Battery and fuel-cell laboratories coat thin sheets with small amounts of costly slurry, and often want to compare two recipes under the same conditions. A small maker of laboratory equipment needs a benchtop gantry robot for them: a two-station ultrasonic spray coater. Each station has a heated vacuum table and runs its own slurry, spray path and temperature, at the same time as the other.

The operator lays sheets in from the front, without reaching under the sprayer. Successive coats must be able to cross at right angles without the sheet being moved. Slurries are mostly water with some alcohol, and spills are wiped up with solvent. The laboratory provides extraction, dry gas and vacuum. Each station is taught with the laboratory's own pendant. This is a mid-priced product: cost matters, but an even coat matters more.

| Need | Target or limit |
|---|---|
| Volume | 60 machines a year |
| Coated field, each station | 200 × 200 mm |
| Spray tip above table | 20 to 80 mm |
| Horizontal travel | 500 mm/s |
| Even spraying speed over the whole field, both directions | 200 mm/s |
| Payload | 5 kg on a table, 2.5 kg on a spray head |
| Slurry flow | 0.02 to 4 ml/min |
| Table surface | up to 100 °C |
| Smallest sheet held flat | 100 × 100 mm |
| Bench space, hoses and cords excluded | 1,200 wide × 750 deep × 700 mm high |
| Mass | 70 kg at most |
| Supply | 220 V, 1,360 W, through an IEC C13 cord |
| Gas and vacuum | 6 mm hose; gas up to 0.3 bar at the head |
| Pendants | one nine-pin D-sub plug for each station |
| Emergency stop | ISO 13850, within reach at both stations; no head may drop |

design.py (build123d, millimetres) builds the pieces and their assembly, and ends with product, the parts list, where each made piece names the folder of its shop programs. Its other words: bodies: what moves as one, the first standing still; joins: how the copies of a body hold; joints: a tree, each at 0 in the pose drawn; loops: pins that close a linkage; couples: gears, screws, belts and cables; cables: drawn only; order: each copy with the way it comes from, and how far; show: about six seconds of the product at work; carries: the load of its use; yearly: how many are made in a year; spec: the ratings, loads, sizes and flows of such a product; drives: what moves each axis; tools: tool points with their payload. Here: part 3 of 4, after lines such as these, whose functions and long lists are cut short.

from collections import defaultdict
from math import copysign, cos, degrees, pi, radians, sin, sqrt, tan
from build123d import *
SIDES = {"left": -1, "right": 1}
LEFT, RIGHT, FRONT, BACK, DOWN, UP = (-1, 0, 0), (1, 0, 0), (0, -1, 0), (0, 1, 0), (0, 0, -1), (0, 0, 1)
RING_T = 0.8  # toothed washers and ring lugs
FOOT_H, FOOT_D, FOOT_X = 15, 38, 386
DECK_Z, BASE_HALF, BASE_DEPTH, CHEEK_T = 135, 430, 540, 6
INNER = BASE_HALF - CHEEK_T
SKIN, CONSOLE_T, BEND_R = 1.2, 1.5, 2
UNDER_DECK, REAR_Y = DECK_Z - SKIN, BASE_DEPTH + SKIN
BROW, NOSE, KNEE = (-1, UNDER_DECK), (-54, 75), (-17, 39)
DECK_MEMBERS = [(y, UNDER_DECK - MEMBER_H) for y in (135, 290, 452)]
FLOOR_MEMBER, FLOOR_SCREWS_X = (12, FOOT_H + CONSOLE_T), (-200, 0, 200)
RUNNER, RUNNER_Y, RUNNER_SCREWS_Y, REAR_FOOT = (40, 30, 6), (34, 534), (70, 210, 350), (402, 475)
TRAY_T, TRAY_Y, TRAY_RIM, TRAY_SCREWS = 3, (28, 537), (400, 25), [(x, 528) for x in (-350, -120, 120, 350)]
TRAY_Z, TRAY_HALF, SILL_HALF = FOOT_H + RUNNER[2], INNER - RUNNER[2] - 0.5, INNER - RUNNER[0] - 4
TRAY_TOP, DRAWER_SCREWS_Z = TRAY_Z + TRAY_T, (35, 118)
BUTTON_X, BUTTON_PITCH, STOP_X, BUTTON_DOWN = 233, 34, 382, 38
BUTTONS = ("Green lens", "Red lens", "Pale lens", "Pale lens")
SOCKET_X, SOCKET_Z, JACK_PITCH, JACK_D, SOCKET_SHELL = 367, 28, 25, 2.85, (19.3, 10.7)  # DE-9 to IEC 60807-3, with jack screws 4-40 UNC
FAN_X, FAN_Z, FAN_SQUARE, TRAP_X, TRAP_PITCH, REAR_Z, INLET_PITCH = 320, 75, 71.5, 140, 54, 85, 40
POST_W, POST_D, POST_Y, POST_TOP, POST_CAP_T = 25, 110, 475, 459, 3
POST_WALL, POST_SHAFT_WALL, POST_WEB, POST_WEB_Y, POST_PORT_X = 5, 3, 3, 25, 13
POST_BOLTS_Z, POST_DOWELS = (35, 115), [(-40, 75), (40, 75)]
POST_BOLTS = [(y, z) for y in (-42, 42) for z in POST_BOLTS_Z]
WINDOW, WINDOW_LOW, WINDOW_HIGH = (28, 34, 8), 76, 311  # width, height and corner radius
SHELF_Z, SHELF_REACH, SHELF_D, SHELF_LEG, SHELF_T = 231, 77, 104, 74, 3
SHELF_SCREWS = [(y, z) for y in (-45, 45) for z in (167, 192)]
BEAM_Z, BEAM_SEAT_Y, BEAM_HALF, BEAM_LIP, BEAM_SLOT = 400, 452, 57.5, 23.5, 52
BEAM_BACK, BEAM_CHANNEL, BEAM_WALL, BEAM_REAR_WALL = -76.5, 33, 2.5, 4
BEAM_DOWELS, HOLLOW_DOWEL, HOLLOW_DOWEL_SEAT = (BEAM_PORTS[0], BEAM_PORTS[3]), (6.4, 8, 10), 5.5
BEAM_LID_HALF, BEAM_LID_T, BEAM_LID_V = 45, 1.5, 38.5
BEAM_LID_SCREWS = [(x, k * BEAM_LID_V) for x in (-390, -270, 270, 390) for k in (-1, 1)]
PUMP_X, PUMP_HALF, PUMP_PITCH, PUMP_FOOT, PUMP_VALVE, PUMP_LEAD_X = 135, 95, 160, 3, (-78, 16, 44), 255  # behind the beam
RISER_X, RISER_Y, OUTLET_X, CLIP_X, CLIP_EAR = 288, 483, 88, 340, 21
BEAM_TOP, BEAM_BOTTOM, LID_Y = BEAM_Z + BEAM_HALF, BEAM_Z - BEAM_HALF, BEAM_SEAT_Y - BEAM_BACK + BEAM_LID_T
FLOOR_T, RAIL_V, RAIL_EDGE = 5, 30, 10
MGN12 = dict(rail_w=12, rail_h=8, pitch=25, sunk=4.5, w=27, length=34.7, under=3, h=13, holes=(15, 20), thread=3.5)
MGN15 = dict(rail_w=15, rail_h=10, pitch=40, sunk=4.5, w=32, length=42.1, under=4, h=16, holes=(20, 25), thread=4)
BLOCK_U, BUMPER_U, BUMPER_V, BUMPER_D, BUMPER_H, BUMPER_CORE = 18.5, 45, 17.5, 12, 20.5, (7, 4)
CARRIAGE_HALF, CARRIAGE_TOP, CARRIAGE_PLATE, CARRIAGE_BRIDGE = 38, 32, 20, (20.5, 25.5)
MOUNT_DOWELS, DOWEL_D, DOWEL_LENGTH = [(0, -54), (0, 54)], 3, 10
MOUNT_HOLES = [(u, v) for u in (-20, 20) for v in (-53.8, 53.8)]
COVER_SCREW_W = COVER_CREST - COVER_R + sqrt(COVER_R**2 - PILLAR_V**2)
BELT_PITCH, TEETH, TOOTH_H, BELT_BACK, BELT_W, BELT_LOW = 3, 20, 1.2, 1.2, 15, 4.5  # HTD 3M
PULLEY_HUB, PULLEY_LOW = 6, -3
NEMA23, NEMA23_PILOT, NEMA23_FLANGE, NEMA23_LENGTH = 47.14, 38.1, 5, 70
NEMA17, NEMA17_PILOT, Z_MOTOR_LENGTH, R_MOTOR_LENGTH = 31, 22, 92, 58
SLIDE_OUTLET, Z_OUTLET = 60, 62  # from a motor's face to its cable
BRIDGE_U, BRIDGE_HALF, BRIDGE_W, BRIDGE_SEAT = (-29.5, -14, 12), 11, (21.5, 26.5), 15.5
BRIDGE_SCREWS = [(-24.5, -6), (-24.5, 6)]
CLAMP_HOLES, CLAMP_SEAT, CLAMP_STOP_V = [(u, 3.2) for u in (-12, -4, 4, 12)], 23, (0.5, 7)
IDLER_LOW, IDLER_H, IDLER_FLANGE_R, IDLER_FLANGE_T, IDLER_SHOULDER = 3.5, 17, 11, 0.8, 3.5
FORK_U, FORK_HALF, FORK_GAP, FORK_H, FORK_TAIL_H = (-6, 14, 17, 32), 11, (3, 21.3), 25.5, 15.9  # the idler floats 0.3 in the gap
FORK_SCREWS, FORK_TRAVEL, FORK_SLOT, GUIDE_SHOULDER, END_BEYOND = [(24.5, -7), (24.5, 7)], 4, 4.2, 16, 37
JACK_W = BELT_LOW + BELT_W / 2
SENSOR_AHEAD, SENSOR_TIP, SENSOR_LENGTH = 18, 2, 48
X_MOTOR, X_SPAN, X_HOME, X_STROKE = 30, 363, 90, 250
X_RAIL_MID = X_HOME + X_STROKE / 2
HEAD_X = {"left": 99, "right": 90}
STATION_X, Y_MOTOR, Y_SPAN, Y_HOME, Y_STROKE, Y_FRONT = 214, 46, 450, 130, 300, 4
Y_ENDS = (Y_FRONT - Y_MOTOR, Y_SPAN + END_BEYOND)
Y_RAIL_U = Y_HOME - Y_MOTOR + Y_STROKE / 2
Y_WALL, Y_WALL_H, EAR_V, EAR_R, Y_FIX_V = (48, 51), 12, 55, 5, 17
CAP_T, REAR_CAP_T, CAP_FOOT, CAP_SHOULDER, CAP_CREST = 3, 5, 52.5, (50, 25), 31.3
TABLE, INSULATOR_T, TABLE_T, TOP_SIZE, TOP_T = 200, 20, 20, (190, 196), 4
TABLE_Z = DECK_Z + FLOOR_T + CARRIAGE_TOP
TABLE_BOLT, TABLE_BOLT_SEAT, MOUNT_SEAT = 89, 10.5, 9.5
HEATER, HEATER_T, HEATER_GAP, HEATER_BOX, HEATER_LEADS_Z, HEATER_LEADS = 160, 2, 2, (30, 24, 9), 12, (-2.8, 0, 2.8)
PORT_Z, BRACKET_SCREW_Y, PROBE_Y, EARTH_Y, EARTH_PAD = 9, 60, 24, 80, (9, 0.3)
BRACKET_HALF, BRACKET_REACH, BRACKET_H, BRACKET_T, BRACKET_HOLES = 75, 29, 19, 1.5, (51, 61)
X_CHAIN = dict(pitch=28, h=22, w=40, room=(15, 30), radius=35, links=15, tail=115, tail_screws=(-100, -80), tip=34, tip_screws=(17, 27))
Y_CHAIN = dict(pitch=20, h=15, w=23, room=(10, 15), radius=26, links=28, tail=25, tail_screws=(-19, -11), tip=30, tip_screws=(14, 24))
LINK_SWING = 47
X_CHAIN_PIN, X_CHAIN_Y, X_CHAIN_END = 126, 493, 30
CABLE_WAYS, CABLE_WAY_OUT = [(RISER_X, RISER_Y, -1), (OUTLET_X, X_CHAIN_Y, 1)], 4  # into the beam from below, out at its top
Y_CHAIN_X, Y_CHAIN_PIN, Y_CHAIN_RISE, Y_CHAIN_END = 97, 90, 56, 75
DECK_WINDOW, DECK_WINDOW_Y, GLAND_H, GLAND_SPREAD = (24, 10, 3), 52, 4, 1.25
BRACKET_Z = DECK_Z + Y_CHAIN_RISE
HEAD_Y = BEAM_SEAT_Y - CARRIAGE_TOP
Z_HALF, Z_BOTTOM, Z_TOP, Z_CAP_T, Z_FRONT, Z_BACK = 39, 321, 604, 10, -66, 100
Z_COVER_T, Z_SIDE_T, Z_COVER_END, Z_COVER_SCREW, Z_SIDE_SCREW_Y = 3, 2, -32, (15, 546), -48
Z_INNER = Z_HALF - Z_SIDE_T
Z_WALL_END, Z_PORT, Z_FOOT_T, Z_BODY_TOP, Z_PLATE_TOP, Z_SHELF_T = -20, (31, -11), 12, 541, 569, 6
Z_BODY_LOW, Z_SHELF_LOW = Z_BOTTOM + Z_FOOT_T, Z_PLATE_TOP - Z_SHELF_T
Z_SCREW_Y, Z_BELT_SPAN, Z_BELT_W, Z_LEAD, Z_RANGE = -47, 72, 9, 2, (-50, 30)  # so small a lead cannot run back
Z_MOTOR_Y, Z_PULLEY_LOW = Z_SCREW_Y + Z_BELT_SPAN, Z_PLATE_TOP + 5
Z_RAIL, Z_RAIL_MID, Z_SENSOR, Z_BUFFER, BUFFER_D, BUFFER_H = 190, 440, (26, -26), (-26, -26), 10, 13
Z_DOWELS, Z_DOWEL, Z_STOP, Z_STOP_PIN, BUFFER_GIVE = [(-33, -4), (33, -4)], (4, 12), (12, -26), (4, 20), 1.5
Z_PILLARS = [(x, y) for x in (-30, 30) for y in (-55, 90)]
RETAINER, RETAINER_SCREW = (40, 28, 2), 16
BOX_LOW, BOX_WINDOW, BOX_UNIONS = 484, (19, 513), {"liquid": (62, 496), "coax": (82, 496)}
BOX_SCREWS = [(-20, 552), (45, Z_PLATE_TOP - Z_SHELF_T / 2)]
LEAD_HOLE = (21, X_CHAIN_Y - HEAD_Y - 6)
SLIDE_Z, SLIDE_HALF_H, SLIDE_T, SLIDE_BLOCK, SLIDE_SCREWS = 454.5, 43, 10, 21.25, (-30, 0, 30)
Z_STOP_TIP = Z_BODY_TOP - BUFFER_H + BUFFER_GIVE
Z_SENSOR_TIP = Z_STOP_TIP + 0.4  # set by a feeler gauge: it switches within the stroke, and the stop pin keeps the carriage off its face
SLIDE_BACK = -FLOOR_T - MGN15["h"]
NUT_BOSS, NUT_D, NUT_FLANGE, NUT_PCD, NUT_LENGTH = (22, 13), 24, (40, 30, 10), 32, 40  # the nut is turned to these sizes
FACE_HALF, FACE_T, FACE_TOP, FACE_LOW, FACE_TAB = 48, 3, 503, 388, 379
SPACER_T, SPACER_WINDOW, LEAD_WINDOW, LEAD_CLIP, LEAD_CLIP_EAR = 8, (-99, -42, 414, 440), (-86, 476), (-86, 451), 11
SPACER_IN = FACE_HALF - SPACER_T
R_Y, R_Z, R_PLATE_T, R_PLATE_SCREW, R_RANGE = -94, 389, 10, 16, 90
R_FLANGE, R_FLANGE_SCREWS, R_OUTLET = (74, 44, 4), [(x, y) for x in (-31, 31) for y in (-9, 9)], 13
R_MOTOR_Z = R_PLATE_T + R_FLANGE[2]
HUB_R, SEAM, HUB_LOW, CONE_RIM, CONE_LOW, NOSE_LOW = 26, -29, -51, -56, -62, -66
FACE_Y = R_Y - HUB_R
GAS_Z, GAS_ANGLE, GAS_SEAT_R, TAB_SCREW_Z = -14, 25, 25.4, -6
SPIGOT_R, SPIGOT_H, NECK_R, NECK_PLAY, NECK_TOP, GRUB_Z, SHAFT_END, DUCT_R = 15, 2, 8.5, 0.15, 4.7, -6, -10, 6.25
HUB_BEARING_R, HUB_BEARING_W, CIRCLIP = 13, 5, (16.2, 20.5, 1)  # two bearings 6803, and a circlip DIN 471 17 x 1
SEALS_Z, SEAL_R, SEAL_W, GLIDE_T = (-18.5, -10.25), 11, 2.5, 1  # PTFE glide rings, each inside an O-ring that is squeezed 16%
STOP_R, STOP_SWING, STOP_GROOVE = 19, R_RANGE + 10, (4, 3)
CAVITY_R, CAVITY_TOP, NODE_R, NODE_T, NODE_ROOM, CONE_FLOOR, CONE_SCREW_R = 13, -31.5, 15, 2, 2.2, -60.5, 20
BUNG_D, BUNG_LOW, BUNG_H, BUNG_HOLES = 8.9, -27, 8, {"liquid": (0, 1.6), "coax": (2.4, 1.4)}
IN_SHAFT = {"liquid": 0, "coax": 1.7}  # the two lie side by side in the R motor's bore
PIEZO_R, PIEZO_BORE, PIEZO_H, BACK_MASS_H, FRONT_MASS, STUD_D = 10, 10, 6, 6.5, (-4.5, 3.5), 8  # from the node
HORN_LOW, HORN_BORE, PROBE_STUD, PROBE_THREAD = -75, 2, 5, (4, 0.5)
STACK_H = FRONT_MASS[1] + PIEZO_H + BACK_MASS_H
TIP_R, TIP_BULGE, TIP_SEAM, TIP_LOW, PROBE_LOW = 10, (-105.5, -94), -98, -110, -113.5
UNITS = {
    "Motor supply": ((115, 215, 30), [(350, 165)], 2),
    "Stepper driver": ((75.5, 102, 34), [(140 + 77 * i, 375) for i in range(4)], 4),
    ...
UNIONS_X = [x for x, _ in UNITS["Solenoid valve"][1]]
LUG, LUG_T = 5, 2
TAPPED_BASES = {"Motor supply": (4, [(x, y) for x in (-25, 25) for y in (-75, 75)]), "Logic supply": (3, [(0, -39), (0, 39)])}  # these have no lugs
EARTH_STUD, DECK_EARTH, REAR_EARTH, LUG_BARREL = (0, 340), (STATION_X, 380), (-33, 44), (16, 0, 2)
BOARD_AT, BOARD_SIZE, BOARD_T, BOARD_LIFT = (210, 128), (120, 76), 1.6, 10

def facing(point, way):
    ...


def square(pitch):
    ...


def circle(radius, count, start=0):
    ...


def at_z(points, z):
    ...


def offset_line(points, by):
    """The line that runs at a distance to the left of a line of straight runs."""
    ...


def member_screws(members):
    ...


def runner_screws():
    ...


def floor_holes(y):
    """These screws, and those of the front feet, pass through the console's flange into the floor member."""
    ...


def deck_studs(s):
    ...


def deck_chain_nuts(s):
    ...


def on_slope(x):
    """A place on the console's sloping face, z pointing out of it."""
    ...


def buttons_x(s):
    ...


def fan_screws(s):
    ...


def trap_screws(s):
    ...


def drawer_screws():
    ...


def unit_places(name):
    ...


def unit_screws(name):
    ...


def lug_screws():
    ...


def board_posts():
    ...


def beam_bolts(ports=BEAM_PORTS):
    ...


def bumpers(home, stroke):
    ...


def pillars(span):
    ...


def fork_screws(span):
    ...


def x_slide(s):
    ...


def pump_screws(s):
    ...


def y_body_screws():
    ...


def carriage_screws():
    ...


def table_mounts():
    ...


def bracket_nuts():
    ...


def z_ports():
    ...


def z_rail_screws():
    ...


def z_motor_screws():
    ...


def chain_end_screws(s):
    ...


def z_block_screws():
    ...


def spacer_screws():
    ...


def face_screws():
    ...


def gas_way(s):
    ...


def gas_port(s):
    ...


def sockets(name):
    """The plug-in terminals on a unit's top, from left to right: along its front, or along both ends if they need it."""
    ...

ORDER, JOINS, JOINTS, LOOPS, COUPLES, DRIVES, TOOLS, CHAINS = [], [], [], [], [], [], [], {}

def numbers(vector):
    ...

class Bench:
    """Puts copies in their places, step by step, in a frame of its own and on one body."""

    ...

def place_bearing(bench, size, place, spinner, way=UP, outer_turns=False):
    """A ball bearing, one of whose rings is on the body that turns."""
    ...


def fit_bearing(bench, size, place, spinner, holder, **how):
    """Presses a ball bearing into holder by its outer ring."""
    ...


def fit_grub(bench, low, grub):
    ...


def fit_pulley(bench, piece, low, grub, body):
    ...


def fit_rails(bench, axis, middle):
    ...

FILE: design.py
def fit_slide_motor(bench, name):
    motor, spin = bench.aside(), f"{name} pulley"
    by = motor.step(motor.place("Slide motor", Pos(0, 0, -FLOOR_T)) + motor.place("Slide rotor", Pos(0, 0, -FLOOR_T), spin))
    pulley = fit_pulley(motor, "Slide pulley", PULLEY_LOW, 4, spin)
    bench.take(f"{name} motor", motor, DOWN, 130)
    bench.fit("Lock washer", at_z(square(NEMA23), -FLOOR_T - NEMA23_FLANGE), DOWN)
    bench.screw("Cap", 4, 10, at_z(square(NEMA23), -FLOOR_T - NEMA23_FLANGE - RING_T), DOWN)
    DRIVES.append({"joint": name, "by": by, "rated": 80, "peak": 120, "speed": 500})  # 1.2 N m at rest, 0.8 at speed; 60 mm a turn
    return pulley, by[1]


def fit_belt_slide(bench, side, axis, body, pulley, rotor, span, home, stroke, at):
    """Belt, tensioner and carriage of an X or Y slide; at is where the carriage stands."""
    name = f"{side} {axis}"
    spin, idle, rider = f"{name} pulley", f"{name} idler", bench.on(body, Pos(at, 0, 0))
    for u in (-BLOCK_U, BLOCK_U):
        rider.put(f"{axis} ball block", [Pos(u, v, 0) for v in (-RAIL_V, RAIL_V)], RIGHT, span + END_BEYOND)

    wheel = bench.on(frame=Pos(span, 0, 0)).aside()
    idler, = wheel.on(idle).put("Idler", Pos(0, 0, IDLER_LOW))
    for k in range(2):
        fit_bearing(wheel, 685, Pos(0, 0, IDLER_LOW + IDLER_SHOULDER + 5 * k), idle, idler, outer_turns=True)
    wheel.put("Idler spacer", Pos(0, 0, FORK_GAP[0]), DOWN, 10)
    wheel.put("Idler spacer", Pos(0, 0, IDLER_LOW + IDLER_SHOULDER + 2 * 5), UP, 10)
    fork, = wheel.put("Tension fork", way=RIGHT, travel=40)
    wheel.put("Idler pin", Pos(0, 0, (FORK_H - 24) / 2), UP, 30, into=fork)
    bench.take(f"{name} tensioner", wheel, UP, 40)
    # The fork is never clamped: it slides on these, and the jack screw outside the cover sets and keeps the tension
    bench.fit("Guide screw", at_z(fork_screws(span), 0), UP, 30)
    belt, = bench.lay(bench.place(f"{axis} belt", Pos(0, 0, BELT_LOW)), "wound")
    outboard = bench.aside()
    holder, = outboard.put("Pulley bridge")
    ring = fit_bearing(outboard, 688, Pos(0, 0, BRIDGE_W[0]), spin, holder)
    bench.take(f"{name} bridge", outboard, UP, 40)
    JOINS.append([ring, rotor, "glue"])  # retaining compound
    bench.screw("Cap", 4, 20, at_z(BRIDGE_SCREWS, BRIDGE_SEAT), UP)

    for at_end in bumpers(home, stroke):
        bench.step(bench.place("Bumper core", Pos(*at_end)) + bench.place("Bumper", Pos(*at_end)), UP, 30)
    nutted = axis == "Y"
    bench.screw("Button", 4, 30 if nutted else 25, at_z(bumpers(home, stroke), BUMPER_H), UP)
    if nutted:  # sealant under the bumpers' flanges closes the holes
        bench.fit("Nut M4", at_z(bumpers(home, stroke), -FLOOR_T), DOWN, 50)
    bench.fit("Cover pillar", at_z(pillars(span), 0), UP)
    bench.put("Home sensor", Pos(home - SENSOR_AHEAD, 0, SENSOR_TIP - SENSOR_LENGTH), DOWN, 20)
    bench.fit("Thin nut M8x1", [(home - SENSOR_AHEAD, 0, -FLOOR_T)], DOWN, 50)

    saddle = rider.aside()
    carriage, = saddle.put("Carriage")
    saddle.fit("Dowel", at_z(MOUNT_DOWELS, CARRIAGE_TOP + 4 - DOWEL_LENGTH), UP, into=carriage)
    clamp, = saddle.put("Belt clamp", way=DOWN, travel=30)
    saddle.screw("Cap", 3, 10, at_z(CLAMP_HOLES, CLAMP_SEAT), UP)  # drawn tight from above once the belt's ends lie in the clamp
    bench.take(f"{name} carriage", saddle, UP, 40)
    rider.screw("Cap", 3, 6, at_z(carriage_screws(), CARRIAGE_PLATE - 4), UP)
    bench.put(f"{axis} cover", travel=30)
    bench.screw("Sunk", 3, 8, at_z(pillars(span), COVER_SCREW_W), UP)

    bench.joint(name, "slide", body, (at, 0, MGN12["h"]), RIGHT, range=[home - at, home + stroke - at])
    bench.joint(spin, "hinge", spin, (0, 0, BELT_LOW), UP)
    bench.joint(idle, "hinge", idle, (span, 0, BELT_LOW + BELT_W / 2), UP)
    COUPLES.append({"follows": spin, "drive": name, "ratio": -360 / (TEETH * BELT_PITCH), "between": [pulley, clamp], "belt": belt})
    COUPLES.append({"follows": idle, "drive": spin, "between": [idler, pulley], "belt": belt})


def chain_headings(chain, reach, rise):
    """The links' directions: a straight run, the bend, and a flat arc that ends level at (reach, rise) from the first pin."""
    pitch, radius, count = chain["pitch"], chain["radius"], chain["links"]

    def headings(run, bend):
        arc = count * pitch - run - radius * bend
        past = [(i + 0.5) * pitch - run for i in range(count)]
        return [max(s, 0) / radius if s < radius * bend else bend + (pi - bend) * (s - radius * bend) / arc for s in past]

    def miss(run, bend):
        angles = headings(run, bend)
        return pitch * sum(map(cos, angles)) - reach, pitch * sum(map(sin, angles)) - rise

    run, bend, h = (count * pitch - pi * radius + reach) / 2, 2.6, 1e-5
    for _ in range(40):
        (ex, ez), (ax, az), (bx, bz) = miss(run, bend), miss(run + h, bend), miss(run, bend + h)
        det = ((ax - ex) * (bz - ez) - (bx - ex) * (az - ez)) / h
        run, bend = run - ((bz - ez) * ex - (bx - ex) * ez) / det / 2, bend - ((ax - ex) * ez - (az - ez) * ex) / det / 2
    return [degrees(a) for a in headings(run, bend)]


def chain_bends(chain, reach, rise):
    angles = chain_headings(chain, reach, rise)
    return [b - a for a, b in zip([0, *angles], angles)]


def fit_chain(bench, name, axis, chain, carrier, reach, rise, least):
    bends, lying = chain_bends(chain, reach, rise), chain_headings(chain, least, rise).count(0)
    place, body, links, names = Location(), "frame", [], []
    for i, bend in enumerate(bends):
        place *= Rot(0, -bend, 0)
        if i >= lying:
            link = f"{name} link {i + 1}"
            bench.on(body, place).joint(link, "hinge", link, (0, 0, 0), FRONT, range=[round(-bend, 3), round(LINK_SWING - bend, 3)], limp=True)
            body = link
        names += bench.place(f"{axis} chain link", place, body)
        links.append(bench.on(body, place))
        place *= Pos(chain["pitch"], 0, 0)
    LOOPS.append({"between": [body, carrier], "at": bench.point(place.position), "axis": bench.way(FRONT)})
    bench.lay(names[::2], "opened")  # a link's cheeks spring open over its neighbour's pins
    bench.lay(names[1::2], "opened")
    CHAINS[name] = (chain, reach, rise, links)


def build_frame(shop):
    shop.put("Left cheek", Pos(-INNER, 0, 0))
    shop.put("Deck member", [Pos(0, y, z) for y, z in DECK_MEMBERS])
    shop.screw("Sunk", 5, 16, [(-BASE_HALF, y, z) for y, z in member_screws(DECK_MEMBERS)], LEFT)
    shop.put("Right cheek", Pos(INNER, 0, 0), RIGHT)
    shop.screw("Sunk", 5, 16, [(BASE_HALF, y, z) for y, z in member_screws(DECK_MEMBERS)], RIGHT)
    for side, s in SIDES.items():
        shop.fit("Post dowel", [(s * INNER, POST_Y + y, z) for y, z in POST_DOWELS], (s, 0, 0), into=f"{side.title()} cheek-1")

def build_underside(shop):
    screws, feet = floor_holes(FLOOR_MEMBER[0])
    shop.put("Floor member", Pos(0, *FLOOR_MEMBER), DOWN, [(0, 30, 0), (0, 0, -60)])
    shop.screw("Button", 5, 10, at_z(screws, FOOT_H), DOWN)
    for side, s in SIDES.items():
        shop.screw("Sunk", 5, 16, [(s * BASE_HALF, y, z) for y, z in member_screws([FLOOR_MEMBER])], (s, 0, 0))
        shop.put(f"{side.title()} runner", Pos(s * INNER, 0, FOOT_H), DOWN)
        shop.screw("Sunk", 5, 12, [(s * BASE_HALF, y, z) for y, z in runner_screws()], (s, 0, 0))
    for places, length in ((feet, 14), ([(s * REAR_FOOT[0], REAR_FOOT[1]) for s in SIDES.values()], 10)):
        shop.put("Foot", [Pos(x, y, FOOT_H) for x, y in places], DOWN, 20)
        shop.screw("Cap", 6, length, at_z(places, FOOT_H - 5), DOWN)


def fit_bush(bench, point, way, wall):
    bench.put("Window bush", Plane(point, x_dir=BACK, z_dir=way).location, way, 20, into=wall)


def fit_post(shop, side, s):
    out, inward, post = (s, 0, 0), (-s, 0, 0), shop.on(frame=Pos(s * BASE_HALF, POST_Y, 0))
    upright, = post.put(f"{side.title()} post", Pos(0, 0, FOOT_H), out)
    for z, grip, length in zip(POST_BOLTS_Z, (CHEEK_T + RUNNER[2], CHEEK_T), (25, 20)):
        ys = [y for y, at in POST_BOLTS if at == z]
        post.screw("Cap", 8, length, [(s * POST_WALL, y, z) for y in ys], out)
        post.fit("Nut M8", [(-s * grip, y, z) for y in ys], inward, [(-s * 70, 0, 0), (0, 0, -z - 10)])
    fit_bush(post, (-s * CHEEK_T, 0, WINDOW_LOW), inward, f"{side.title()} cheek-1")
    fit_bush(post, (0, 0, WINDOW_HIGH), inward, upright)
    post = post.on(frame=Rot(0, 0, 90 - 90 * s))
    post.put("Post cap", Pos(0, 0, POST_TOP - POST_CAP_T))
    post.screw("Sunk", 3, 8, [(POST_PORT_X, k * POST_WEB_Y, POST_TOP) for k in (-1, 1)], UP)
    post.put("Shelf", Pos(POST_W, 0, SHELF_Z), RIGHT)
    post.screw("Cap", 4, 8, [(POST_W + SHELF_T, y, z) for y, z in SHELF_SCREWS], RIGHT)


def build_console(panel):
    panel.put("Console")
    for s in SIDES.values():
        for x, lens in [*zip(buttons_x(s), BUTTONS), (s * STOP_X, "Mushroom")]:
            hole = panel.on(frame=on_slope(x).location)
            hole.step(hole.place("Stop collar" if lens == "Mushroom" else f"{lens.split()[0]} button") + hole.place(lens), UP, 45)
            hole.fit("Stop nut" if lens == "Mushroom" else "Button nut", [(0, 0, -CONSOLE_T)], DOWN, 42)
        hole = panel.on(frame=Pos(s * SOCKET_X, KNEE[0], SOCKET_Z) * Rot(90, 0, 0))
        jacks = [(k * JACK_PITCH / 2, 0) for k in (-1, 1)]
        hole.step(hole.place("Socket shell") + hole.place("Socket insert"), UP, 15)
        hole.fit("Jack screw", at_z(jacks, 0.8), UP)
        hole.put("Jack nut", [Pos(x, y, -CONSOLE_T) for x, y in jacks], DOWN, 60)  # a flat lies against the shell, which keeps it from turning


def on_rear(x, z):
    return Plane((x, REAR_Y, z), x_dir=LEFT, z_dir=BACK).location


def deck_lug(s):
    return Plane((s * DECK_EARTH[0], DECK_EARTH[1], UNDER_DECK - RING_T), x_dir=(-s, 0, 0), z_dir=DOWN).location


def rear_lug():
    return Plane((REAR_EARTH[0], BASE_DEPTH - RING_T, REAR_EARTH[1]), x_dir=UP, z_dir=FRONT).location


def fit_earth(bench, sheet, lugs, thickness=SKIN):
    """A stud of its own in a sheet, with a toothed washer under the first lug and a nut on the last."""
    stud = bench.on(frame=lugs[0])
    stud.put("Earth stud", Pos(0, 0, -RING_T - thickness), DOWN, 14, into=sheet)
    stud.put("Lock washer", Pos(0, 0, -RING_T), UP, 15)
    for lug in lugs:
        bench.on(frame=lug).put("Earth lug", travel=15)
    stud.put("Nut M4", Pos(0, 0, len(lugs) * RING_T), UP, 15)


def build_rear_panel(drawer):
    panel = drawer.aside()
    sheet, = panel.put("Rear panel", Pos(0, REAR_Y, 0))
    inlet_screws = [(k * INLET_PITCH / 2, REAR_Z) for k in (-1, 1)]
    panel.fit("Clinch nut", [(x, BASE_DEPTH, z) for x, z in inlet_screws + trap_screws(-1) + trap_screws(1)], FRONT, 5, into=sheet)
    fit_earth(panel, sheet, [rear_lug()])
    panel.put("Mains inlet", on_rear(0, REAR_Z), BACK)
    panel.screw("Sunk", 3, 8, [(x, REAR_Y + 4, z) for x, z in inlet_screws], BACK)
    for s in SIDES.values():
        panel.put("Fan", Pos(s * FAN_X, BASE_DEPTH, FAN_Z) * Rot(90, 0, 0), FRONT)
        panel.screw("Button", 4, 30, [(x, REAR_Y, z) for x, z in fan_screws(s)], BACK)
        panel.fit("Nut M4", [(x, BASE_DEPTH - 25, z) for x, z in fan_screws(s)], FRONT)
        panel.put("Vacuum trap", on_rear(s * TRAP_X, REAR_Z), BACK)
        panel.screw("Cap", 3, 10, [(x, REAR_Y + 7, z) for x, z in trap_screws(s)], BACK)
        for piece, x in zip(("Gas regulator", "Bulkhead union"), UNIONS_X):
            panel.put(piece, on_rear(s * x, REAR_Z), BACK)
        panel.fit("Thin nut M12x1", [(s * x, BASE_DEPTH, REAR_Z) for x in UNIONS_X], FRONT)
    drawer.take("rear panel", panel, BACK)
    drawer.screw("Button", 4, 5, at_z(TRAY_SCREWS, TRAY_Z - SKIN), DOWN)


def build_deck(shop):
    """The deck's halves are nutted to the console on the bench, and the three are lowered between the cheeks."""
    top, halves = shop.aside(), []
    build_console(top)
    for side, s in SIDES.items():
        sheet = top.aside()
        deck, = sheet.put(f"{side.title()} deck", Pos(0, 0, DECK_Z))
        sheet.put("Stud", [facing(p, DOWN) for p in at_z(deck_studs(s), DECK_Z)], UP, 15, into=deck)
        sheet.fit("Clinch nut", at_z(deck_chain_nuts(s), UNDER_DECK), DOWN, into=deck)
        sheet.put("Deck gland", Pos(s * Y_CHAIN_X, DECK_WINDOW_Y, DECK_Z) * Rot(0, 0, 90 - 90 * s), UP, 15, into=deck)
        fit_earth(sheet, deck, [deck_lug(s)])
        top.take(f"{side} deck", sheet, UP, 30)
        top.fit("Nut M4", at_z(deck_studs(s), UNDER_DECK - CONSOLE_T), DOWN, DECK_Z)
        halves.append(deck)
    shop.take("deck", top, UP, DECK_Z)
    lap, = shop.put("Deck strip", Pos(0, 0, DECK_Z))
    JOINS.extend([lap, deck, "glue"] for deck in halves)  # a solvent-proof sealant, which also beds the Y bodies and closes the seams at the cheeks


def table_lug(s):
    pad = STATION_X - TABLE / 2 + EARTH_PAD[1]
    return Plane((s * (pad - RING_T), Y_HOME - EARTH_Y, TABLE_Z + INSULATOR_T + PORT_Z), x_dir=FRONT, z_dir=(-s, 0, 0)).location


def build_station(shop, side, s):
    body, at = f"{side} table", Y_HOME - Y_MOTOR
    slide = shop.on(frame=Pos(s * STATION_X, Y_MOTOR, DECK_Z + FLOOR_T) * Rot(0, 0, 90))
    bed = slide.aside()
    bed.put("Y body")
    fit_rails(bed, "Y", Y_RAIL_U)
    pulley, rotor = fit_slide_motor(bed, f"{side} Y")
    slide.take(f"{side} Y bed", bed, UP, 80)
    slide.screw("Sunk", 5, 14, at_z(y_body_screws(), 0), UP)
    fit_belt_slide(slide, side, "Y", body, pulley, rotor, Y_SPAN, at, Y_STROKE, at)
    for piece, u, k, thick, length in (("Front cap", Y_ENDS[0], -1, CAP_T, 10), ("Rear cap", Y_ENDS[1], 1, REAR_CAP_T, 12)):
        slide.put(piece, Pos(min(u, u + k * thick), 0, 0), (k, 0, 0), 20)
        slide.screw("Button", 4, length, [(u + k * thick, v, 0) for v in (-EAR_V, EAR_V)], (k, 0, 0))
    slide.screw("Cap", 4, 20, [(Y_ENDS[1] + REAR_CAP_T, 0, JACK_W)], RIGHT)  # the jack screw draws the belt to BELT_TENSION

    table = shop.on(body, Pos(s * STATION_X, Y_HOME, TABLE_Z) * Rot(0, 0, 90 + 90 * s))
    board, = table.put("Insulator")
    table.screw("Cap", 4, 16, at_z(table_mounts(), MOUNT_SEAT), UP)
    table.put("Heater gland", Plane((TABLE / 2, 0, HEATER_LEADS_Z), x_dir=BACK, z_dir=LEFT).location, RIGHT, 15, into=board)
    hot = table.aside()
    chuck, = hot.put("Table body", Pos(0, 0, INSULATOR_T))
    mat, = hot.put("Heater", Pos(0, 0, INSULATOR_T - HEATER_T), DOWN)
    JOINS.append([mat, chuck, "glue"])  # bonded all over with heat-conducting silicone for 260 C
    table.take(f"{side} hot plate", hot, UP, 30)
    table.screw("Cap", 5, 25, at_z(square(2 * TABLE_BOLT), INSULATOR_T + TABLE_BOLT_SEAT), UP)
    top, = table.put("Table top", Pos(0, 0, INSULATOR_T + TABLE_T - TOP_T))
    JOINS.append([top, chuck, "rests"])  # its recess locates it, and the vacuum draws it down
    TOOLS.append({"on": top, "at": table.point((0, 0, INSULATOR_T + TABLE_T)), "payload_kg": 5})

    chain, r = Y_CHAIN, Y_CHAIN["h"] / 2
    run = shop.on(frame=Pos(s * Y_CHAIN_X, Y_CHAIN_PIN, DECK_Z + r) * Rot(0, 0, 90))
    run.put("Y chain anchor")
    run.screw("Button", 3, 6, [(u, 0, -chain["room"][0] / 2) for u in chain["tail_screws"]], UP)
    angle = table.on(frame=Pos(TABLE / 2, 0, BRACKET_Z - TABLE_Z)).aside()
    bracket, = angle.put("Chain bracket")
    angle.fit("Clinch nut", at_z(bracket_nuts(), -BRACKET_T), DOWN, 5, into=bracket)
    table.take(f"{side} bracket", angle, RIGHT, 20)
    face, port, reach = TABLE / 2 + BRACKET_T, INSULATOR_T + PORT_Z, Y_HOME + Y_CHAIN_END - Y_CHAIN_PIN
    table.screw("Button", 4, 8, [(face, y, port) for y in (-BRACKET_SCREW_Y, BRACKET_SCREW_Y, -s * PROBE_Y)], RIGHT)
    earth = shop.on(body, table_lug(s))
    earth.put("Lock washer", Pos(0, 0, -RING_T), UP, 10)
    earth.put("Earth lug", travel=10)
    earth.screw("Button", 4, 8, [(0, 0, RING_T)], UP)  # it holds nothing else, and has no thread-locker
    table.fit("Thermocouple", [(face, s * PROBE_Y, port)], RIGHT)
    table.put("Vacuum elbow", Plane((TABLE / 2, 0, port), x_dir=(0, -s, 0), z_dir=RIGHT).location, RIGHT, 20)
    run.on(body).put("Y chain driver", Pos(reach, 0, Y_CHAIN_RISE) * Rot(0, 180, 0))
    shelf = shop.on(body, Pos(s * Y_CHAIN_X, Y_HOME, BRACKET_Z))
    shelf.put("Heater connector", Pos(0, -sum(BRACKET_HOLES) / 2, 0))
    for k, length, seat in ((1, 6, r - chain["room"][0] / 2), (-1, 16, 12)):
        shelf.screw("Button", 3, length, [(0, k * y, seat) for y in BRACKET_HOLES], UP)
    fit_chain(run, f"{side} Y", "Y", chain, body, reach, Y_CHAIN_RISE, reach)


def build_bridge(shop):
    """The beam goes onto the left post by its hollow dowels; the right post then slides onto the dowels of beam and cheek."""
    beam = shop.on(frame=Pos(0, BEAM_SEAT_Y, BEAM_Z) * Rot(90, 0, 0)).aside()
    profile, = beam.put("Beam")
    for s in SIDES.values():
        fit_rails(beam, "X", s * X_RAIL_MID)
    for side, s in SIDES.items():
        beam.fit("Hollow dowel", [(s * (BASE_HALF - HOLLOW_DOWEL_SEAT), v, w) for v, w in BEAM_DOWELS], (s, 0, 0), into=profile)
        for x, y, k in CABLE_WAYS:
            mouth = Plane((s * (x + CABLE_WAY_OUT), k * BEAM_CHANNEL, BEAM_SEAT_Y - y), x_dir=UP, z_dir=(0, -k, 0))
            beam.put("Beam bush", mouth.location, DOWN, [(0, -30 * k, 0), (0, 0, -70)], into=profile)
        slide = beam.on(frame=x_slide(s))
        fit_belt_slide(slide, side, "X", f"{side} head", *fit_slide_motor(slide, f"{side} X"), X_SPAN, X_HOME - X_MOTOR, X_STROKE, HEAD_X[side] - X_MOTOR)
    for side, s in SIDES.items():
        out, wall = (s, 0, 0), s * (BASE_HALF + POST_WALL)
        fit_post(shop, side, s)
        if s < 0:
            shop.take("beam", beam, UP, [(10, 0, 0), (0, 0, 140)])
        shop.screw("Cap", 6, 25, [(wall, POST_Y + y, z) for y, z in beam_bolts()], out)
        shop.screw("Cap", 4, 20, [(wall, BEAM_SEAT_Y - JACK_W, BEAM_Z)], out)  # the jack screw, reached through the post
        shop.put("Cable clip", Pos(s * CLIP_X, RISER_Y, BEAM_BOTTOM), DOWN, 30)
        shop.screw("Button", 3, 6, [(s * CLIP_X, RISER_Y + CLIP_EAR, BEAM_BOTTOM - 1.5)], DOWN)

    back = Bench(beam.frame)
    lid, = back.put("Beam lid", Pos(0, 0, BEAM_BACK), DOWN)
    back.screw("Button", 3, 6, at_z(BEAM_LID_SCREWS, BEAM_BACK - BEAM_LID_T), DOWN)
    for s in SIDES.values():
        back.fit("Grommet", [(s * PUMP_LEAD_X, 0, BEAM_BACK - BEAM_LID_T)], DOWN, into=lid)
        pump = pump_frame(s)
        pump.step(pump.place("Feed pump") + pump.place("Syringe", facing((PUMP_VALVE[0] + 13, 0, PUMP_VALVE[2]), RIGHT)), UP, 30)
        back.screw("Cap", 3, 8, at_z(pump_screws(s), BEAM_BACK - BEAM_LID_T - PUMP_FOOT), DOWN)


def pump_frame(s):
    return Bench(Plane((s * PUMP_X, LID_Y, BEAM_Z), x_dir=(s, 0, 0), z_dir=BACK).location)


def build_atomiser(bench, side, s):
    """The collar with the hub in its bearings, the R motor over them, and all that the hub holds."""
    turns = f"{side} nozzle"
    nozzle, hung = bench.on(turns), Pos(0, 0, R_MOTOR_Z) * Rot(180, 0, 0)
    collar, = bench.put("Gas collar")
    bench.lay(bench.place("Neck seal", [Pos(0, 0, z) for z in SEALS_Z]), "opened")
    bench.lay(bench.place("Glide ring", [Pos(0, 0, z) for z in SEALS_Z]), "opened")  # folded in, and smoothed out in its groove
    fit_bearing(bench, 6803, Pos(0, 0, SPIGOT_H - HUB_BEARING_W), turns, collar)
    fit_bearing(bench, 6803, Pos(0, 0, SEAM), turns, collar, way=DOWN)

    hub = nozzle.aside()
    housing, = hub.put("Hub")
    hub.put("Dowel", Pos(0, STOP_R, SEAM - 0.5 + STOP_GROOVE[1] - DOWEL_LENGTH), UP, 50, into=housing)
    hub.put("Shaft bung", Pos(0, 0, BUNG_LOW), DOWN, 35, into=housing)
    hub.screw("Set", 4, 4, [(1 - NECK_R, 0, GRUB_Z)], LEFT)
    bench.take(f"{side} hub", hub, DOWN, 40)
    nozzle.lay(nozzle.place("Circlip", Pos(0, 0, SPIGOT_H)), "opened")
    bench.put("R plate", travel=20)
    bench.screw("Cap", 3, 12, at_z(square(NEMA17), R_PLATE_T - 4), UP)
    motor = bench.aside()
    by = motor.step(motor.place("R motor", Rot(0, 0, 45 - 45 * s) * hung) + nozzle.place("R rotor", hung))
    motor.put("R flange", Pos(0, 0, R_PLATE_T), DOWN, 30)
    motor.screw("Sunk", 3, 8, at_z(square(NEMA17), R_PLATE_T), DOWN)
    bench.take(f"{side} R motor", motor, UP, 40)
    bench.screw("Cap", 4, 12, at_z(R_FLANGE_SCREWS, R_MOTOR_Z), UP)
    bench.fit("Blanking plug", [gas_port(-1)], gas_way(-1))
    bench.put("Gas elbow", Plane(gas_port(1), x_dir=Vector(UP).cross(gas_way(1)), z_dir=gas_way(1)).location, gas_way(1), 20)

    stack, seat = nozzle.on(frame=Pos(0, 0, HUB_LOW)).aside(), (NODE_ROOM + NODE_T / 2) / 2
    stack.put("Horn")
    stack.put("Stud sleeve", Pos(0, 0, FRONT_MASS[1]), UP, 20)  # it centres the rings, and keeps the live foil 1 from the stud
    stack.put("Piezo stack", Pos(0, 0, FRONT_MASS[1]), UP, 20)
    stack.put("Back mass", Pos(0, 0, FRONT_MASS[1] + PIEZO_H), UP, 20)
    stack.put("Probe", Pos(0, 0, HORN_LOW - HUB_LOW), DOWN, 10)
    nozzle.put("Node seal", Pos(0, 0, HUB_LOW + seat), DOWN, 10)
    bench.take(f"{side} transducer", stack, DOWN, 30)  # it comes out with its own lead, whose plug passes the slit bung and the motor's shaft
    nozzle.put("Node seal", Pos(0, 0, HUB_LOW - seat), DOWN, 65)
    nozzle.put("Nose cone", way=DOWN, travel=65)
    nozzle.screw("Cap", 3, 10, at_z(circle(CONE_SCREW_R, 3, 90), HUB_LOW - 4), DOWN)
    stem = nozzle.aside()
    stem.put("Stem")
    stem.put("Thin nut M10x1", Pos(0, 0, NOSE_LOW - 5), UP, 15)
    bench.take(f"{side} stem", stem, DOWN, 55)
    cap, = nozzle.put("Air cap", way=DOWN, travel=35)

    bench.joint(f"{side} R", "hinge", turns, (0, 0, R_PLATE_T), UP, range=[-R_RANGE, R_RANGE])
    DRIVES.append({"joint": f"{side} R", "by": by, "rated": 0.2, "peak": 0.3, "speed": 600})  # the two glide rings take 0.06
    TOOLS.append({"on": cap, "at": bench.point((0, 0, PROBE_LOW)), "payload_kg": 2.5})  # the Z slide's rating; the hub's bearings carry it


def build_head(shop, side, s):
    head = shop.on(f"{side} head", Pos(s * HEAD_X[side], HEAD_Y, 0))
    slide, screw, rotor = head.on(f"{side} slide"), f"{side} Z screw", f"{side} Z pulley"
    upright = lambda z: Plane((0, -FLOOR_T, z), x_dir=UP, z_dir=FRONT).location
    profile, = head.put("Z body", Pos(0, 0, Z_BODY_LOW), FRONT)
    head.screw("Sunk", 4, 12, [(u, -FLOOR_T, BEAM_Z + v) for u, v in MOUNT_HOLES], FRONT)
    head.put("Z rail", upright(Z_RAIL_MID), FRONT)
    head.screw("Cap", 3, 10, [(0, MGN15["sunk"] - MGN15["rail_h"] - FLOOR_T, z) for z in z_rail_screws()], FRONT)
    for k in (-1, 1):
        slide.put("Z ball block", upright(SLIDE_Z + k * SLIDE_BLOCK), UP, 140)
    slide.put("Z carriage", Pos(0, 0, SLIDE_Z), FRONT)
    slide.screw("Cap", 3, 10, [(x, SLIDE_BACK - SLIDE_T + 3.5, SLIDE_Z + z) for x, z in z_block_screws()], FRONT)
    slide.fit("Buffer", [(*Z_BUFFER, SLIDE_Z - SLIDE_HALF_H)], DOWN)

    head.fit("Z dowel", at_z(Z_DOWELS, Z_BODY_LOW + Z_DOWEL[1] / 2), DOWN, into=profile)
    head.fit("Z dowel", at_z(Z_DOWELS, Z_BODY_TOP - Z_DOWEL[1] / 2), UP, into=profile)
    foot = head.aside()
    foot.put("Z foot", Pos(0, 0, Z_BOTTOM))
    foot.fit("Buffer", [(*Z_BUFFER, Z_BODY_LOW)], UP)
    head.take(f"{side} Z foot", foot, DOWN, 30)
    head.screw("Cap", 4, 20, at_z(z_ports(), Z_BOTTOM + 4.5), DOWN)
    axis, boss = head.on(frame=Pos(0, Z_SCREW_Y, 0)), SLIDE_Z + NUT_BOSS[1] / 2
    lead = axis.aside()
    spindle, nut = lead.step(lead.place("Lead screw", Pos(0, 0, Z_BOTTOM), screw) + lead.place("Lead nut", Pos(0, 0, boss), slide.body))
    lower, _ = place_bearing(lead, 608, Pos(0, 0, Z_BODY_LOW - 7), screw, DOWN)
    JOINS.append([lower, spindle, "press"])
    head.take(f"{side} lead screw", lead, UP, 230)
    slide.screw("Cap", 4, 20, [(x, Z_SCREW_Y + y, boss + NUT_FLANGE[2]) for x, y in circle(NUT_PCD / 2, 4, 45)], UP)

    top = head.aside()
    plate, = top.put("Z head", Pos(0, 0, Z_BODY_TOP))
    for k in (2, 1):
        fit_bearing(top, 608, Pos(0, Z_SCREW_Y, Z_PLATE_TOP - 7 * k), screw, plate)
    top.put("Bearing retainer", Pos(0, Z_SCREW_Y, Z_PLATE_TOP))
    top.screw("Cap", 3, 8, [(k * RETAINER_SCREW, Z_SCREW_Y, Z_PLATE_TOP + RETAINER[2]) for k in (-1, 1)], UP)
    top.fit("Buffer", [(*Z_BUFFER, Z_BODY_TOP)], DOWN)
    top.put("Stop pin", Pos(*Z_STOP, Z_STOP_TIP), DOWN, 20, into=plate)
    drive = top.on(frame=Pos(0, Z_MOTOR_Y, 0))
    by = drive.step(drive.place("Z motor", Pos(0, 0, Z_SHELF_LOW) * Rot(0, 0, 90)) + drive.place("Z rotor", Pos(0, 0, Z_SHELF_LOW), rotor), DOWN, 40)
    top.screw("Cap", 3, 10, at_z(z_motor_screws(), Z_PLATE_TOP), UP)
    chain, r = X_CHAIN, X_CHAIN["h"] / 2
    run = shop.on(frame=Pos(s * X_CHAIN_PIN, X_CHAIN_Y, BEAM_TOP + r) * Rot(0, 0, 90 - 90 * s))
    reach, rise = HEAD_X[side] + X_CHAIN_END - X_CHAIN_PIN, Z_SHELF_LOW - BEAM_TOP - 2 * r
    run.put("X chain anchor")
    run.screw("Button", 3, 8, [(u, 0, -chain["room"][0] / 2) for u in chain["tail_screws"]], UP)
    Bench(run.frame, head.body, top.steps).put("X chain driver", Pos(reach, 0, rise) * Rot(0, 180, 0), DOWN, 30)
    top.screw("Button", 3, 8, at_z(chain_end_screws(s), Z_SHELF_LOW - r + chain["room"][0] / 2), DOWN)
    head.take(f"{side} Z head", top, UP, 130)
    head.screw("Cap", 4, 30, at_z(z_ports(), Z_PLATE_TOP - 10), UP)
    axis.on(screw).fit("Thin nut M8x1", [(0, 0, Z_PLATE_TOP)], UP, 30)
    # The belt is too short to pass a flange: both pulleys go on with it round them, while the motor is slid forward
    loop, shafts = head.aside(), {rotor: Z_MOTOR_Y, screw: Z_SCREW_Y}
    small, wheel = (loop.on(body).put("Z pulley", Pos(0, y, Z_PULLEY_LOW), UP, 30)[0] for body, y in shafts.items())
    belt, = loop.lay(loop.place("Z belt", Pos(0, Z_SCREW_Y, Z_PULLEY_LOW + PULLEY_HUB + 1.5) * Rot(0, 0, 90)), "wound")
    head.take(f"{side} Z belt", loop, UP, 30)
    for body, y in shafts.items():
        fit_grub(head.on(body, Pos(0, y, 0)), Z_PULLEY_LOW, 3)
    head.put("Home sensor", facing((*Z_SENSOR, Z_SENSOR_TIP + SENSOR_LENGTH), DOWN), UP, 50)
    head.fit("Thin nut M8x1", [(*Z_SENSOR, Z_PLATE_TOP)], UP)
    head.fit("Cap pillar", at_z(Z_PILLARS, Z_PLATE_TOP), UP)

    head.put("Z cover", Pos(0, 0, Z_BOTTOM), FRONT)
    head.screw("Sunk", 3, 8, [(k * Z_COVER_SCREW[0], Z_FRONT, Z_COVER_SCREW[1]) for k in (-1, 1)], FRONT)
    box, = head.put(f"{side.title()} motor box", Pos(0, 0, BOX_LOW), (-s, 0, 0), [(0, 4, 0), (-s * 90, 0, 0)])
    if s < 0:
        fit_bush(head, (Z_HALF, *BOX_WINDOW), RIGHT, box)
    out, wall = (s, 0, 0), head.aside()
    sheet, = wall.put("Box side", Pos(min(s * Z_INNER, s * Z_HALF), 0, BOX_LOW))
    fit_bush(wall, (s * Z_HALF, *BOX_WINDOW), out, sheet)
    for name, place in BOX_UNIONS.items():
        wall.fit(f"{name.title()} union", [(s * Z_HALF, *place)], out)
        wall.fit("Thin nut M8x1", [(s * Z_INNER, *place)], (-s, 0, 0))
    head.take(f"{side} box side", wall, out, 30)
    for k in (-1, 1):
        head.screw("Button", 3, 6, [(k * Z_HALF, y, z) for y, z in [*BOX_SCREWS, (Z_SIDE_SCREW_Y, Z_BOTTOM + Z_FOOT_T / 2)]], (k, 0, 0))
    head.put("Z cap", Pos(0, 0, Z_TOP - Z_CAP_T))
    head.screw("Sunk", 3, 16, at_z(Z_PILLARS, Z_TOP), UP)
    fit_chain(run, f"{side} X", "X", chain, head.body, reach, rise, X_HOME + X_CHAIN_END - X_CHAIN_PIN)

    unit = slide.on(frame=Pos(0, R_Y, R_Z)).aside()
    build_atomiser(unit, side, s)
    mount = Bench(slide.frame, slide.body, unit.steps)
    for hand, k in SIDES.items():
        spacer, = mount.put(f"{hand.title()} spacer", Pos(k * SPACER_IN, 0, FACE_LOW), (k, 0, 0), 20)
        mount.screw("Sunk", 4, 16, [(k * FACE_HALF, y, z) for y, z in spacer_screws()[3:]], (k, 0, 0))
        if k == s:
            fit_bush(mount, (s * FACE_HALF, *LEAD_WINDOW), out, spacer)
            clip = mount.on(frame=Plane((s * FACE_HALF, *LEAD_CLIP), x_dir=(0, 0, s), z_dir=(-s, 0, 0)).location)
            clip.put("Lead clip", way=DOWN, travel=20)
            clip.screw("Button", 3, 8, [(0, LEAD_CLIP_EAR, -1.5)], DOWN)
    mount.put("Face plate", Pos(0, FACE_Y, FACE_LOW), FRONT, 20)
    mount.fit("Face screw", [(x, FACE_Y - FACE_T, z) for x, z in face_screws()], FRONT)
    mount.fit("Red screw", [(0, FACE_Y - FACE_T, R_Z + TAB_SCREW_Z)], FRONT)
    slide.take(f"{side} R unit", unit, FRONT, 80)
    for k in (-1, 1):
        slide.screw("Sunk", 4, 16, [(k * FACE_HALF, y, z) for y, z in spacer_screws()[:3]], (k, 0, 0))

    head.joint(f"{side} Z", "slide", slide.body, (0, SLIDE_BACK, SLIDE_Z), UP, range=list(Z_RANGE))
    head.joint(screw, "hinge", screw, (0, Z_SCREW_Y, Z_PLATE_TOP - 7), UP)
    head.joint(rotor, "hinge", rotor, (0, Z_MOTOR_Y, Z_SHELF_LOW), UP)
    COUPLES.append({"follows": screw, "drive": f"{side} Z", "ratio": -360 / Z_LEAD, "between": [spindle, nut], "unit": True})
    COUPLES.append({"follows": rotor, "drive": screw, "between": [small, wheel], "belt": belt})
    DRIVES.append({"joint": f"{side} Z", "by": by, "rated": 180, "peak": 270, "speed": 40, "brake": True})  # 0.175 N m at 1,200 rpm, which lifts 196 N on a lead of 2


def tray_lug(s):
    """The mains lead's lug points to the rear, each table's to its side."""
    return Pos(*EARTH_STUD, TRAY_TOP + (2 + s) * RING_T) * Rot(0, 0, 90 - 120 * s)


def build_drawer(shop):
    """All the electrics are wired on the bench; the frame's leads are plugged in with the drawer out, and it is pushed home from the rear."""
    pan = shop.aside()
    tray, = pan.put("Tray", Pos(0, 0, TRAY_Z))
    pan.put("Standoff", [Pos(x, y, TRAY_Z) for x, y in board_posts()], DOWN, 12, into=tray)
    fit_earth(pan, tray, [tray_lug(s) for s in (-1, 0, 1)], TRAY_T)
    for name in UNITS:
        pan.put(name, [Pos(x, y, TRAY_TOP) for x, y in unit_places(name)])
    pan.screw("Button", 3, 5, at_z(lug_screws(), TRAY_TOP + LUG_T), UP)
    for name, (size, _) in TAPPED_BASES.items():
        pan.screw("Button", size, 6, at_z(unit_screws(name), TRAY_Z), DOWN)
    pan.put("Station board", [Pos(s * BOARD_AT[0], BOARD_AT[1], TRAY_Z + BOARD_LIFT) for s in (-1, 1)])
    pan.screw("Button", 3, 6, at_z(board_posts(), TRAY_Z + BOARD_LIFT + BOARD_T), UP)
    build_rear_panel(pan)
    shop.take("drawer", pan, BACK, BASE_DEPTH)
    shop.screw("Button", 3, 8, [(x, REAR_Y, z) for x, z in drawer_screws()], BACK)


def build():
    shop = Bench()
    build_frame(shop)
    build_deck(shop)
    build_underside(shop)
    for side, s in SIDES.items():
        build_station(shop, side, s)
    build_bridge(shop)
    for side, s in SIDES.items():
        build_head(shop, side, s)
    build_drawer(shop)


build()


# ---------------------------------------------------------------- cables and hoses

CABLES, FIXED, CABLE_BEND = [], Bench(), 3.05
SHEATH, DARK, BLUE, WHITE = "#757c86 rubber", "black rubber", "#1668c8 plastic", "white plastic"
EARTH = "#e3d21f green and yellow rubber"
FREE_PLUGS = {(name, x): [(x + dx, y + dy, TRAY_TOP + dz) for dx, dy, dz in sockets(name)] for name in UNITS for x, y in unit_places(name)}
BUNDLE = {  # diameter, finish, place across the bundle, and row
    "Z motor": (6, SHEATH, -8, 1), "liquid": (1.6, WHITE, -4, 1), "coax": (1.4, SHEATH, -2, 1), "R motor": (5, SHEATH, 1.8, 1), "gas": (6, SHEATH, 7.6, 1),
    "Z sensor": (3, SHEATH, LEAD_HOLE[1] + HEAD_Y - X_CHAIN_Y, -1), "X sensor": (3, SHEATH, 0, -1), "X motor": (6, SHEATH, 7, -1),
    "pump": (4, SHEATH, -9.7, -1),
}
ROW, HOSE_X, HOSE_Y = 3.1, 44, (-9, -48)
LOOP_X, LOOP_Y, LOOP_Z, LOOP_R = 52.5, -46.5, 421, 37.5  # the loop that takes up the Z stroke bends the R motor's cable to 7.5 diameters
TIE_Y, TIE_Z, SLACK_Y, SLACK_Z = DECK_MEMBERS[-1][0], DECK_MEMBERS[-1][1] - 4, 200, REAR_Z


def lay_cable(d, finish, stops):
    """A stop is (bench, corner), which is rounded to three diameters, or (bench, point, way)."""
    points = [Vector(bench.point(point)) for bench, point, *_ in stops]
    runs = [(b - a).normalized() for a, b in zip(points, points[1:])]
    through = []
    for (bench, _, *way), point, before, after in zip(stops, points, [runs[0], *runs], [*runs, runs[-1]]):
        turn = before.get_angle(after)
        reach = max(CABLE_BEND * d * tan(radians(turn) / 2), 1)
        if way or turn < 0.5:
            through.append([bench.body, numbers(point), bench.way(*way) if way else numbers(after)])
        else:
            through += [[bench.body, numbers(point + run * k * reach), numbers(run)] for k, run in ((-1, before), (1, after))]
    CABLES.append({"d": d, "finish": finish, "through": through})


def via(bench, *points):
    return [(bench, point) for point in points]


def plug(name, s, n=0):
    """The outermost free terminal of a side's nth unit."""
    free = FREE_PLUGS[name, s * UNITS[name][1][n][0]]
    return free.pop(-1 if s > 0 else 0)


def board_plug(s, place):
    return s * BOARD_AT[0] + place[0], BOARD_AT[1] + place[1], TRAY_Z + BOARD_LIFT + BOARD_T + 7


def lug_lead(place):
    """The mouth of a lug's barrel, and the first corner of its wire."""
    return [numbers((place * Pos(LUG_BARREL) * Pos(ahead, 0, 0)).position) for ahead in (0, 12)]


def over_tray(d, start, end, level):
    """From a point at loom height to a terminal: along, across and down."""
    square_run = min(abs(start[0] - end[0]), abs(start[1] - end[1])) > 2 * CABLE_BEND * d + 1
    return [(*start[:2], level), *[(start[0], end[1], level)] * square_run, (*end[:2], level), end]

def wire_up(d, finish, start, end, level, lead=None):
    """Joins two terminals on the tray; a lead of corners may come before the start."""
    lay_cable(d, finish, via(FIXED, *(lead or [start]), *over_tray(d, start, end, level)))


def into_drawer(d, end, x, y=TIE_Y):
    """A lead of the frame is tied under the last deck member, and lies forward from there in a loop that lets the drawer out by 500."""
    width = 2 * CABLE_BEND * d + 1
    lane = next(lane for lane in (end[0] - copysign(k * width, x) for k in (1, 2, 3)) if abs(lane - x) > width)
    turn = [(lane, SLACK_Y, SLACK_Z), (end[0], SLACK_Y, SLACK_Z)] * (end[1] > SLACK_Y)
    return [(x, y, TIE_Z), (lane, y, TIE_Z), *turn, *[(*end[:2], SLACK_Z)] * (end[2] < SLACK_Z), end]


def from_frame(d, finish, lead, end):
    """A lead of corners on the frame, then aft under the deck members and into the drawer."""
    lay_cable(d, finish, via(FIXED, *lead, *into_drawer(d, end, lead[-1][0])))


def in_chain(name, across, up):
    chain, _, _, links = CHAINS[name]
    return [(link, (chain["pitch"] / 2, across, up), RIGHT) for link in links]


def head_frames(side, s):
    head, slide = (Bench(Pos(s * HEAD_X[side], HEAD_Y, 0), f"{side} {body}") for body in ("head", "slide"))
    return head, slide, slide.on(f"{side} nozzle", Pos(0, R_Y, R_Z))


def out_of_box(s, k, y, z, level, end):
    """From the chain past the Z motor, and out at the bush on side k of the box."""
    lane = Z_INNER - 8
    down = [(k * 10, y, z), (k * 10, y, level), (k * lane, 53, level)] if k == s else [(k * lane, y, z), (k * lane, y, level)]
    return [*down, (k * lane, BOX_WINDOW[0] + 11, level), (k * end[0], end[1], level)]


def lay_gas_hose(side, s, way, y, z):
    (head, slide, _), back = head_frames(side, s), Vector(UP).cross(gas_way(1))
    *inside, bend, outside = out_of_box(s, 1, y, z, BOX_WINDOW[1] - 7, (HOSE_X + 4, 1))
    union, barb = (bend[0], 42, bend[2]), Vector(0, R_Y, R_Z) + gas_port(1) + gas_way(1) * 6 + back * 12
    lay_cable(6, SHEATH, way + via(head, *inside, union))
    lay_cable(6, BLUE if s < 0 else DARK, via(head, union, bend, outside, (HOSE_X, HOSE_Y[0], Z_BOTTOM + 2))
              + via(slide, (HOSE_X, HOSE_Y[1], Z_BOTTOM + 2), (HOSE_X, HOSE_Y[1], Z_BOTTOM + 36), barb + back * 28, barb))


def z_loop(side, s, nested, corners, top):
    """Down the head's outer side, round the loop, up through the clip, and in at the spacer's bush."""
    (head, slide, _), x, r = head_frames(side, s), s * LOOP_X, LOOP_R + nested
    return [*via(head, *corners), (head, (x, LOOP_Y + r, LOOP_Z + 15), DOWN), (slide, (x, LOOP_Y, LOOP_Z - r), FRONT),
            (slide, (x, LOOP_Y - r, LOOP_Z), UP), (slide, (x, LOOP_Y - r, top))]


def to_r_motor(side, s, y, z):
    (_, slide, _), back = head_frames(side, s), R_Z + R_MOTOR_Z + R_MOTOR_LENGTH + 1
    outlet, top = (s * R_OUTLET, R_Y + R_OUTLET), back + 18
    return z_loop(side, s, 0, out_of_box(s, s, y, z, BOX_WINDOW[1] + 7, (LOOP_X, LOOP_Y + LOOP_R)), top) + via(slide, (*outlet, top), (*outlet, back))


def lay_head_line(side, s, name, way, y, z):
    """The liquid tube and the transducer's lead end at a union in the box's side; a short one of its own goes on to the atomiser."""
    (head, slide, nozzle), (d, finish, *_), (at, level), (x, _) = head_frames(side, s), BUNDLE[name], BOX_UNIONS[name], BUNG_HOLES[name]
    lay_cable(d, finish, way + via(head, (s * 16, y, z), (s * 16, at, level), (s * (Z_HALF - 12), at, level)))
    nested, drop, top = {"liquid": (3.5, 0, LEAD_WINDOW[1] - 2), "coax": (5.2, 4, LEAD_WINDOW[1] + 1)}[name]
    corners = [(s * (Z_HALF + 8), at, level), (s * LOOP_X, at, level), (s * LOOP_X, LOOP_Y + LOOP_R + nested, level - 3 * drop)]
    line = z_loop(side, s, nested, corners, top) + via(slide, (IN_SHAFT[name], R_Y, top))
    if name == "liquid":
        return lay_cable(d, finish, line + via(nozzle, (x, 0, BUNG_LOW), (x, 0, PROBE_LOW)))
    beside, over, rings = (PIEZO_R + CAVITY_R) / 2 + 0.3, HUB_LOW + STACK_H + 1.4, HUB_LOW + FRONT_MASS[1]
    line += via(nozzle, (IN_SHAFT[name], 0, SHAFT_END - 2), (x, 0, BUNG_LOW + BUNG_H + 1))
    lay_cable(d, finish, line + via(nozzle, (x, 0, over), (beside, 0, over), (beside, 0, rings + PIEZO_H), (PIEZO_R, 0, rings + PIEZO_H / 2)))
    lay_cable(1, DARK, via(nozzle, (beside, 0, over - 4.5), (PIEZO_R - 0.4, 2.8, rings + PIEZO_H - 0.3)))  # the screen's tail


def lay_bundle(side, s):
    """From the drawer up the post, under and through the beam, and along the chain to the head. The liquid never enters base or beam."""
    (head, *_), pump = head_frames(side, s), pump_frame(s)
    shaft, under, inside, chain = BASE_HALF + (POST_WALL + POST_W - POST_SHAFT_WALL) / 2, BEAM_BOTTOM - 7.5, BEAM_Z + 15, BEAM_TOP + X_CHAIN["h"] / 2
    trunk = [(INNER - 10, WINDOW_LOW), (shaft, WINDOW_LOW), (shaft, WINDOW_HIGH - 11), (BASE_HALF - 36, under), (RISER_X, under), (RISER_X, inside),
             (OUTLET_X, inside), (OUTLET_X, chain), (X_CHAIN_PIN, chain)]
    depths = [POST_Y] * 3 + [RISER_Y] * 3 + [X_CHAIN_Y] * 3
    sources = {"X motor": plug("Stepper driver", s, 3), "Z motor": plug("Stepper driver", s, 2), "R motor": plug("Stepper driver", s, 0),
               "gas": plug("Solenoid valve", s, 0), "coax": plug("Generator", s), **{name: plug("Controller", s) for name in ("Z sensor", "X sensor", "pump")}}

    for name, (d, finish, across, row) in BUNDLE.items():
        run = [(s * x, y + across, z) for (x, z), y in zip(offset_line(trunk, row * ROW), depths)]
        links = in_chain(f"{side} X", s * across, row * ROW)
        y, z = X_CHAIN_Y - HEAD_Y + across, Z_SHELF_LOW - X_CHAIN["h"] / 2 - row * ROW
        if name == "liquid":
            port, (_, lane, level) = pump.point((PUMP_VALVE[0], -s * PUMP_VALVE[1], PUMP_VALVE[2])), run[-1]
            lay_head_line(side, s, name, via(FIXED, port, (*port[:2], level), (s * 20, LID_Y, level), (s * 20, lane, level)) + links, y, z)
            continue
        to_beam = via(FIXED, *into_drawer(d, sources[name], s * (INNER - 45), run[0][1])[::-1], *run[:6])
        to_head = to_beam + via(FIXED, *run[6:8]) + links
        if name == "X motor":
            outlet = (s * (X_MOTOR + 34), BEAM_SEAT_Y + FLOOR_T + SLIDE_OUTLET, BEAM_Z)
            lay_cable(d, finish, to_beam + via(FIXED, (s * 200, *run[5][1:]), (s * 140, *outlet[1:]), outlet))
        elif name == "X sensor":
            x, tail, z = s * (X_HOME - SENSOR_AHEAD), BEAM_SEAT_Y - SENSOR_TIP + SENSOR_LENGTH, run[5][2] + 1
            lay_cable(d, finish, to_beam + via(FIXED, (s * 130, tail + 11, z), (x, tail + 11, z), (x, tail + 11, BEAM_Z), (x, tail, BEAM_Z)))
        elif name == "pump":
            out = [(s * PUMP_LEAD_X, run[5][1] - 8), (s * PUMP_LEAD_X, LID_Y + 16), (s * (PUMP_X + PUMP_HALF), LID_Y + 16)]
            lay_cable(d, finish, to_beam[:-1] + via(FIXED, (*run[5][:2], BEAM_Z - 12), *at_z(out, BEAM_Z)))
        elif name == "Z motor":
            outlet = (0, Z_MOTOR_Y + 26.5, Z_SHELF_LOW - Z_OUTLET)
            lay_cable(d, finish, to_head + via(head, (0, y, z), (0, outlet[1] + 23, outlet[2]), outlet))
        elif name == "Z sensor":
            x, tail = -s * LEAD_HOLE[0], Z_SENSOR_TIP + SENSOR_LENGTH
            over = [(x, y), *[(Z_SENSOR[0], y)] * (s > 0), Z_SENSOR]
            lay_cable(d, finish, to_head + via(head, (x, y, z), *at_z(over, tail + 11), (*Z_SENSOR, tail)))
        elif name == "gas":
            lay_gas_hose(side, s, to_head, y, z)
        elif name == "coax":
            lay_head_line(side, s, name, to_head, y, z)
        else:
            lay_cable(d, finish, to_head + to_r_motor(side, s, y, z))


def trap_port(s, k):
    return s * (TRAP_X + 9 * k), REAR_Y - 20, REAR_Z
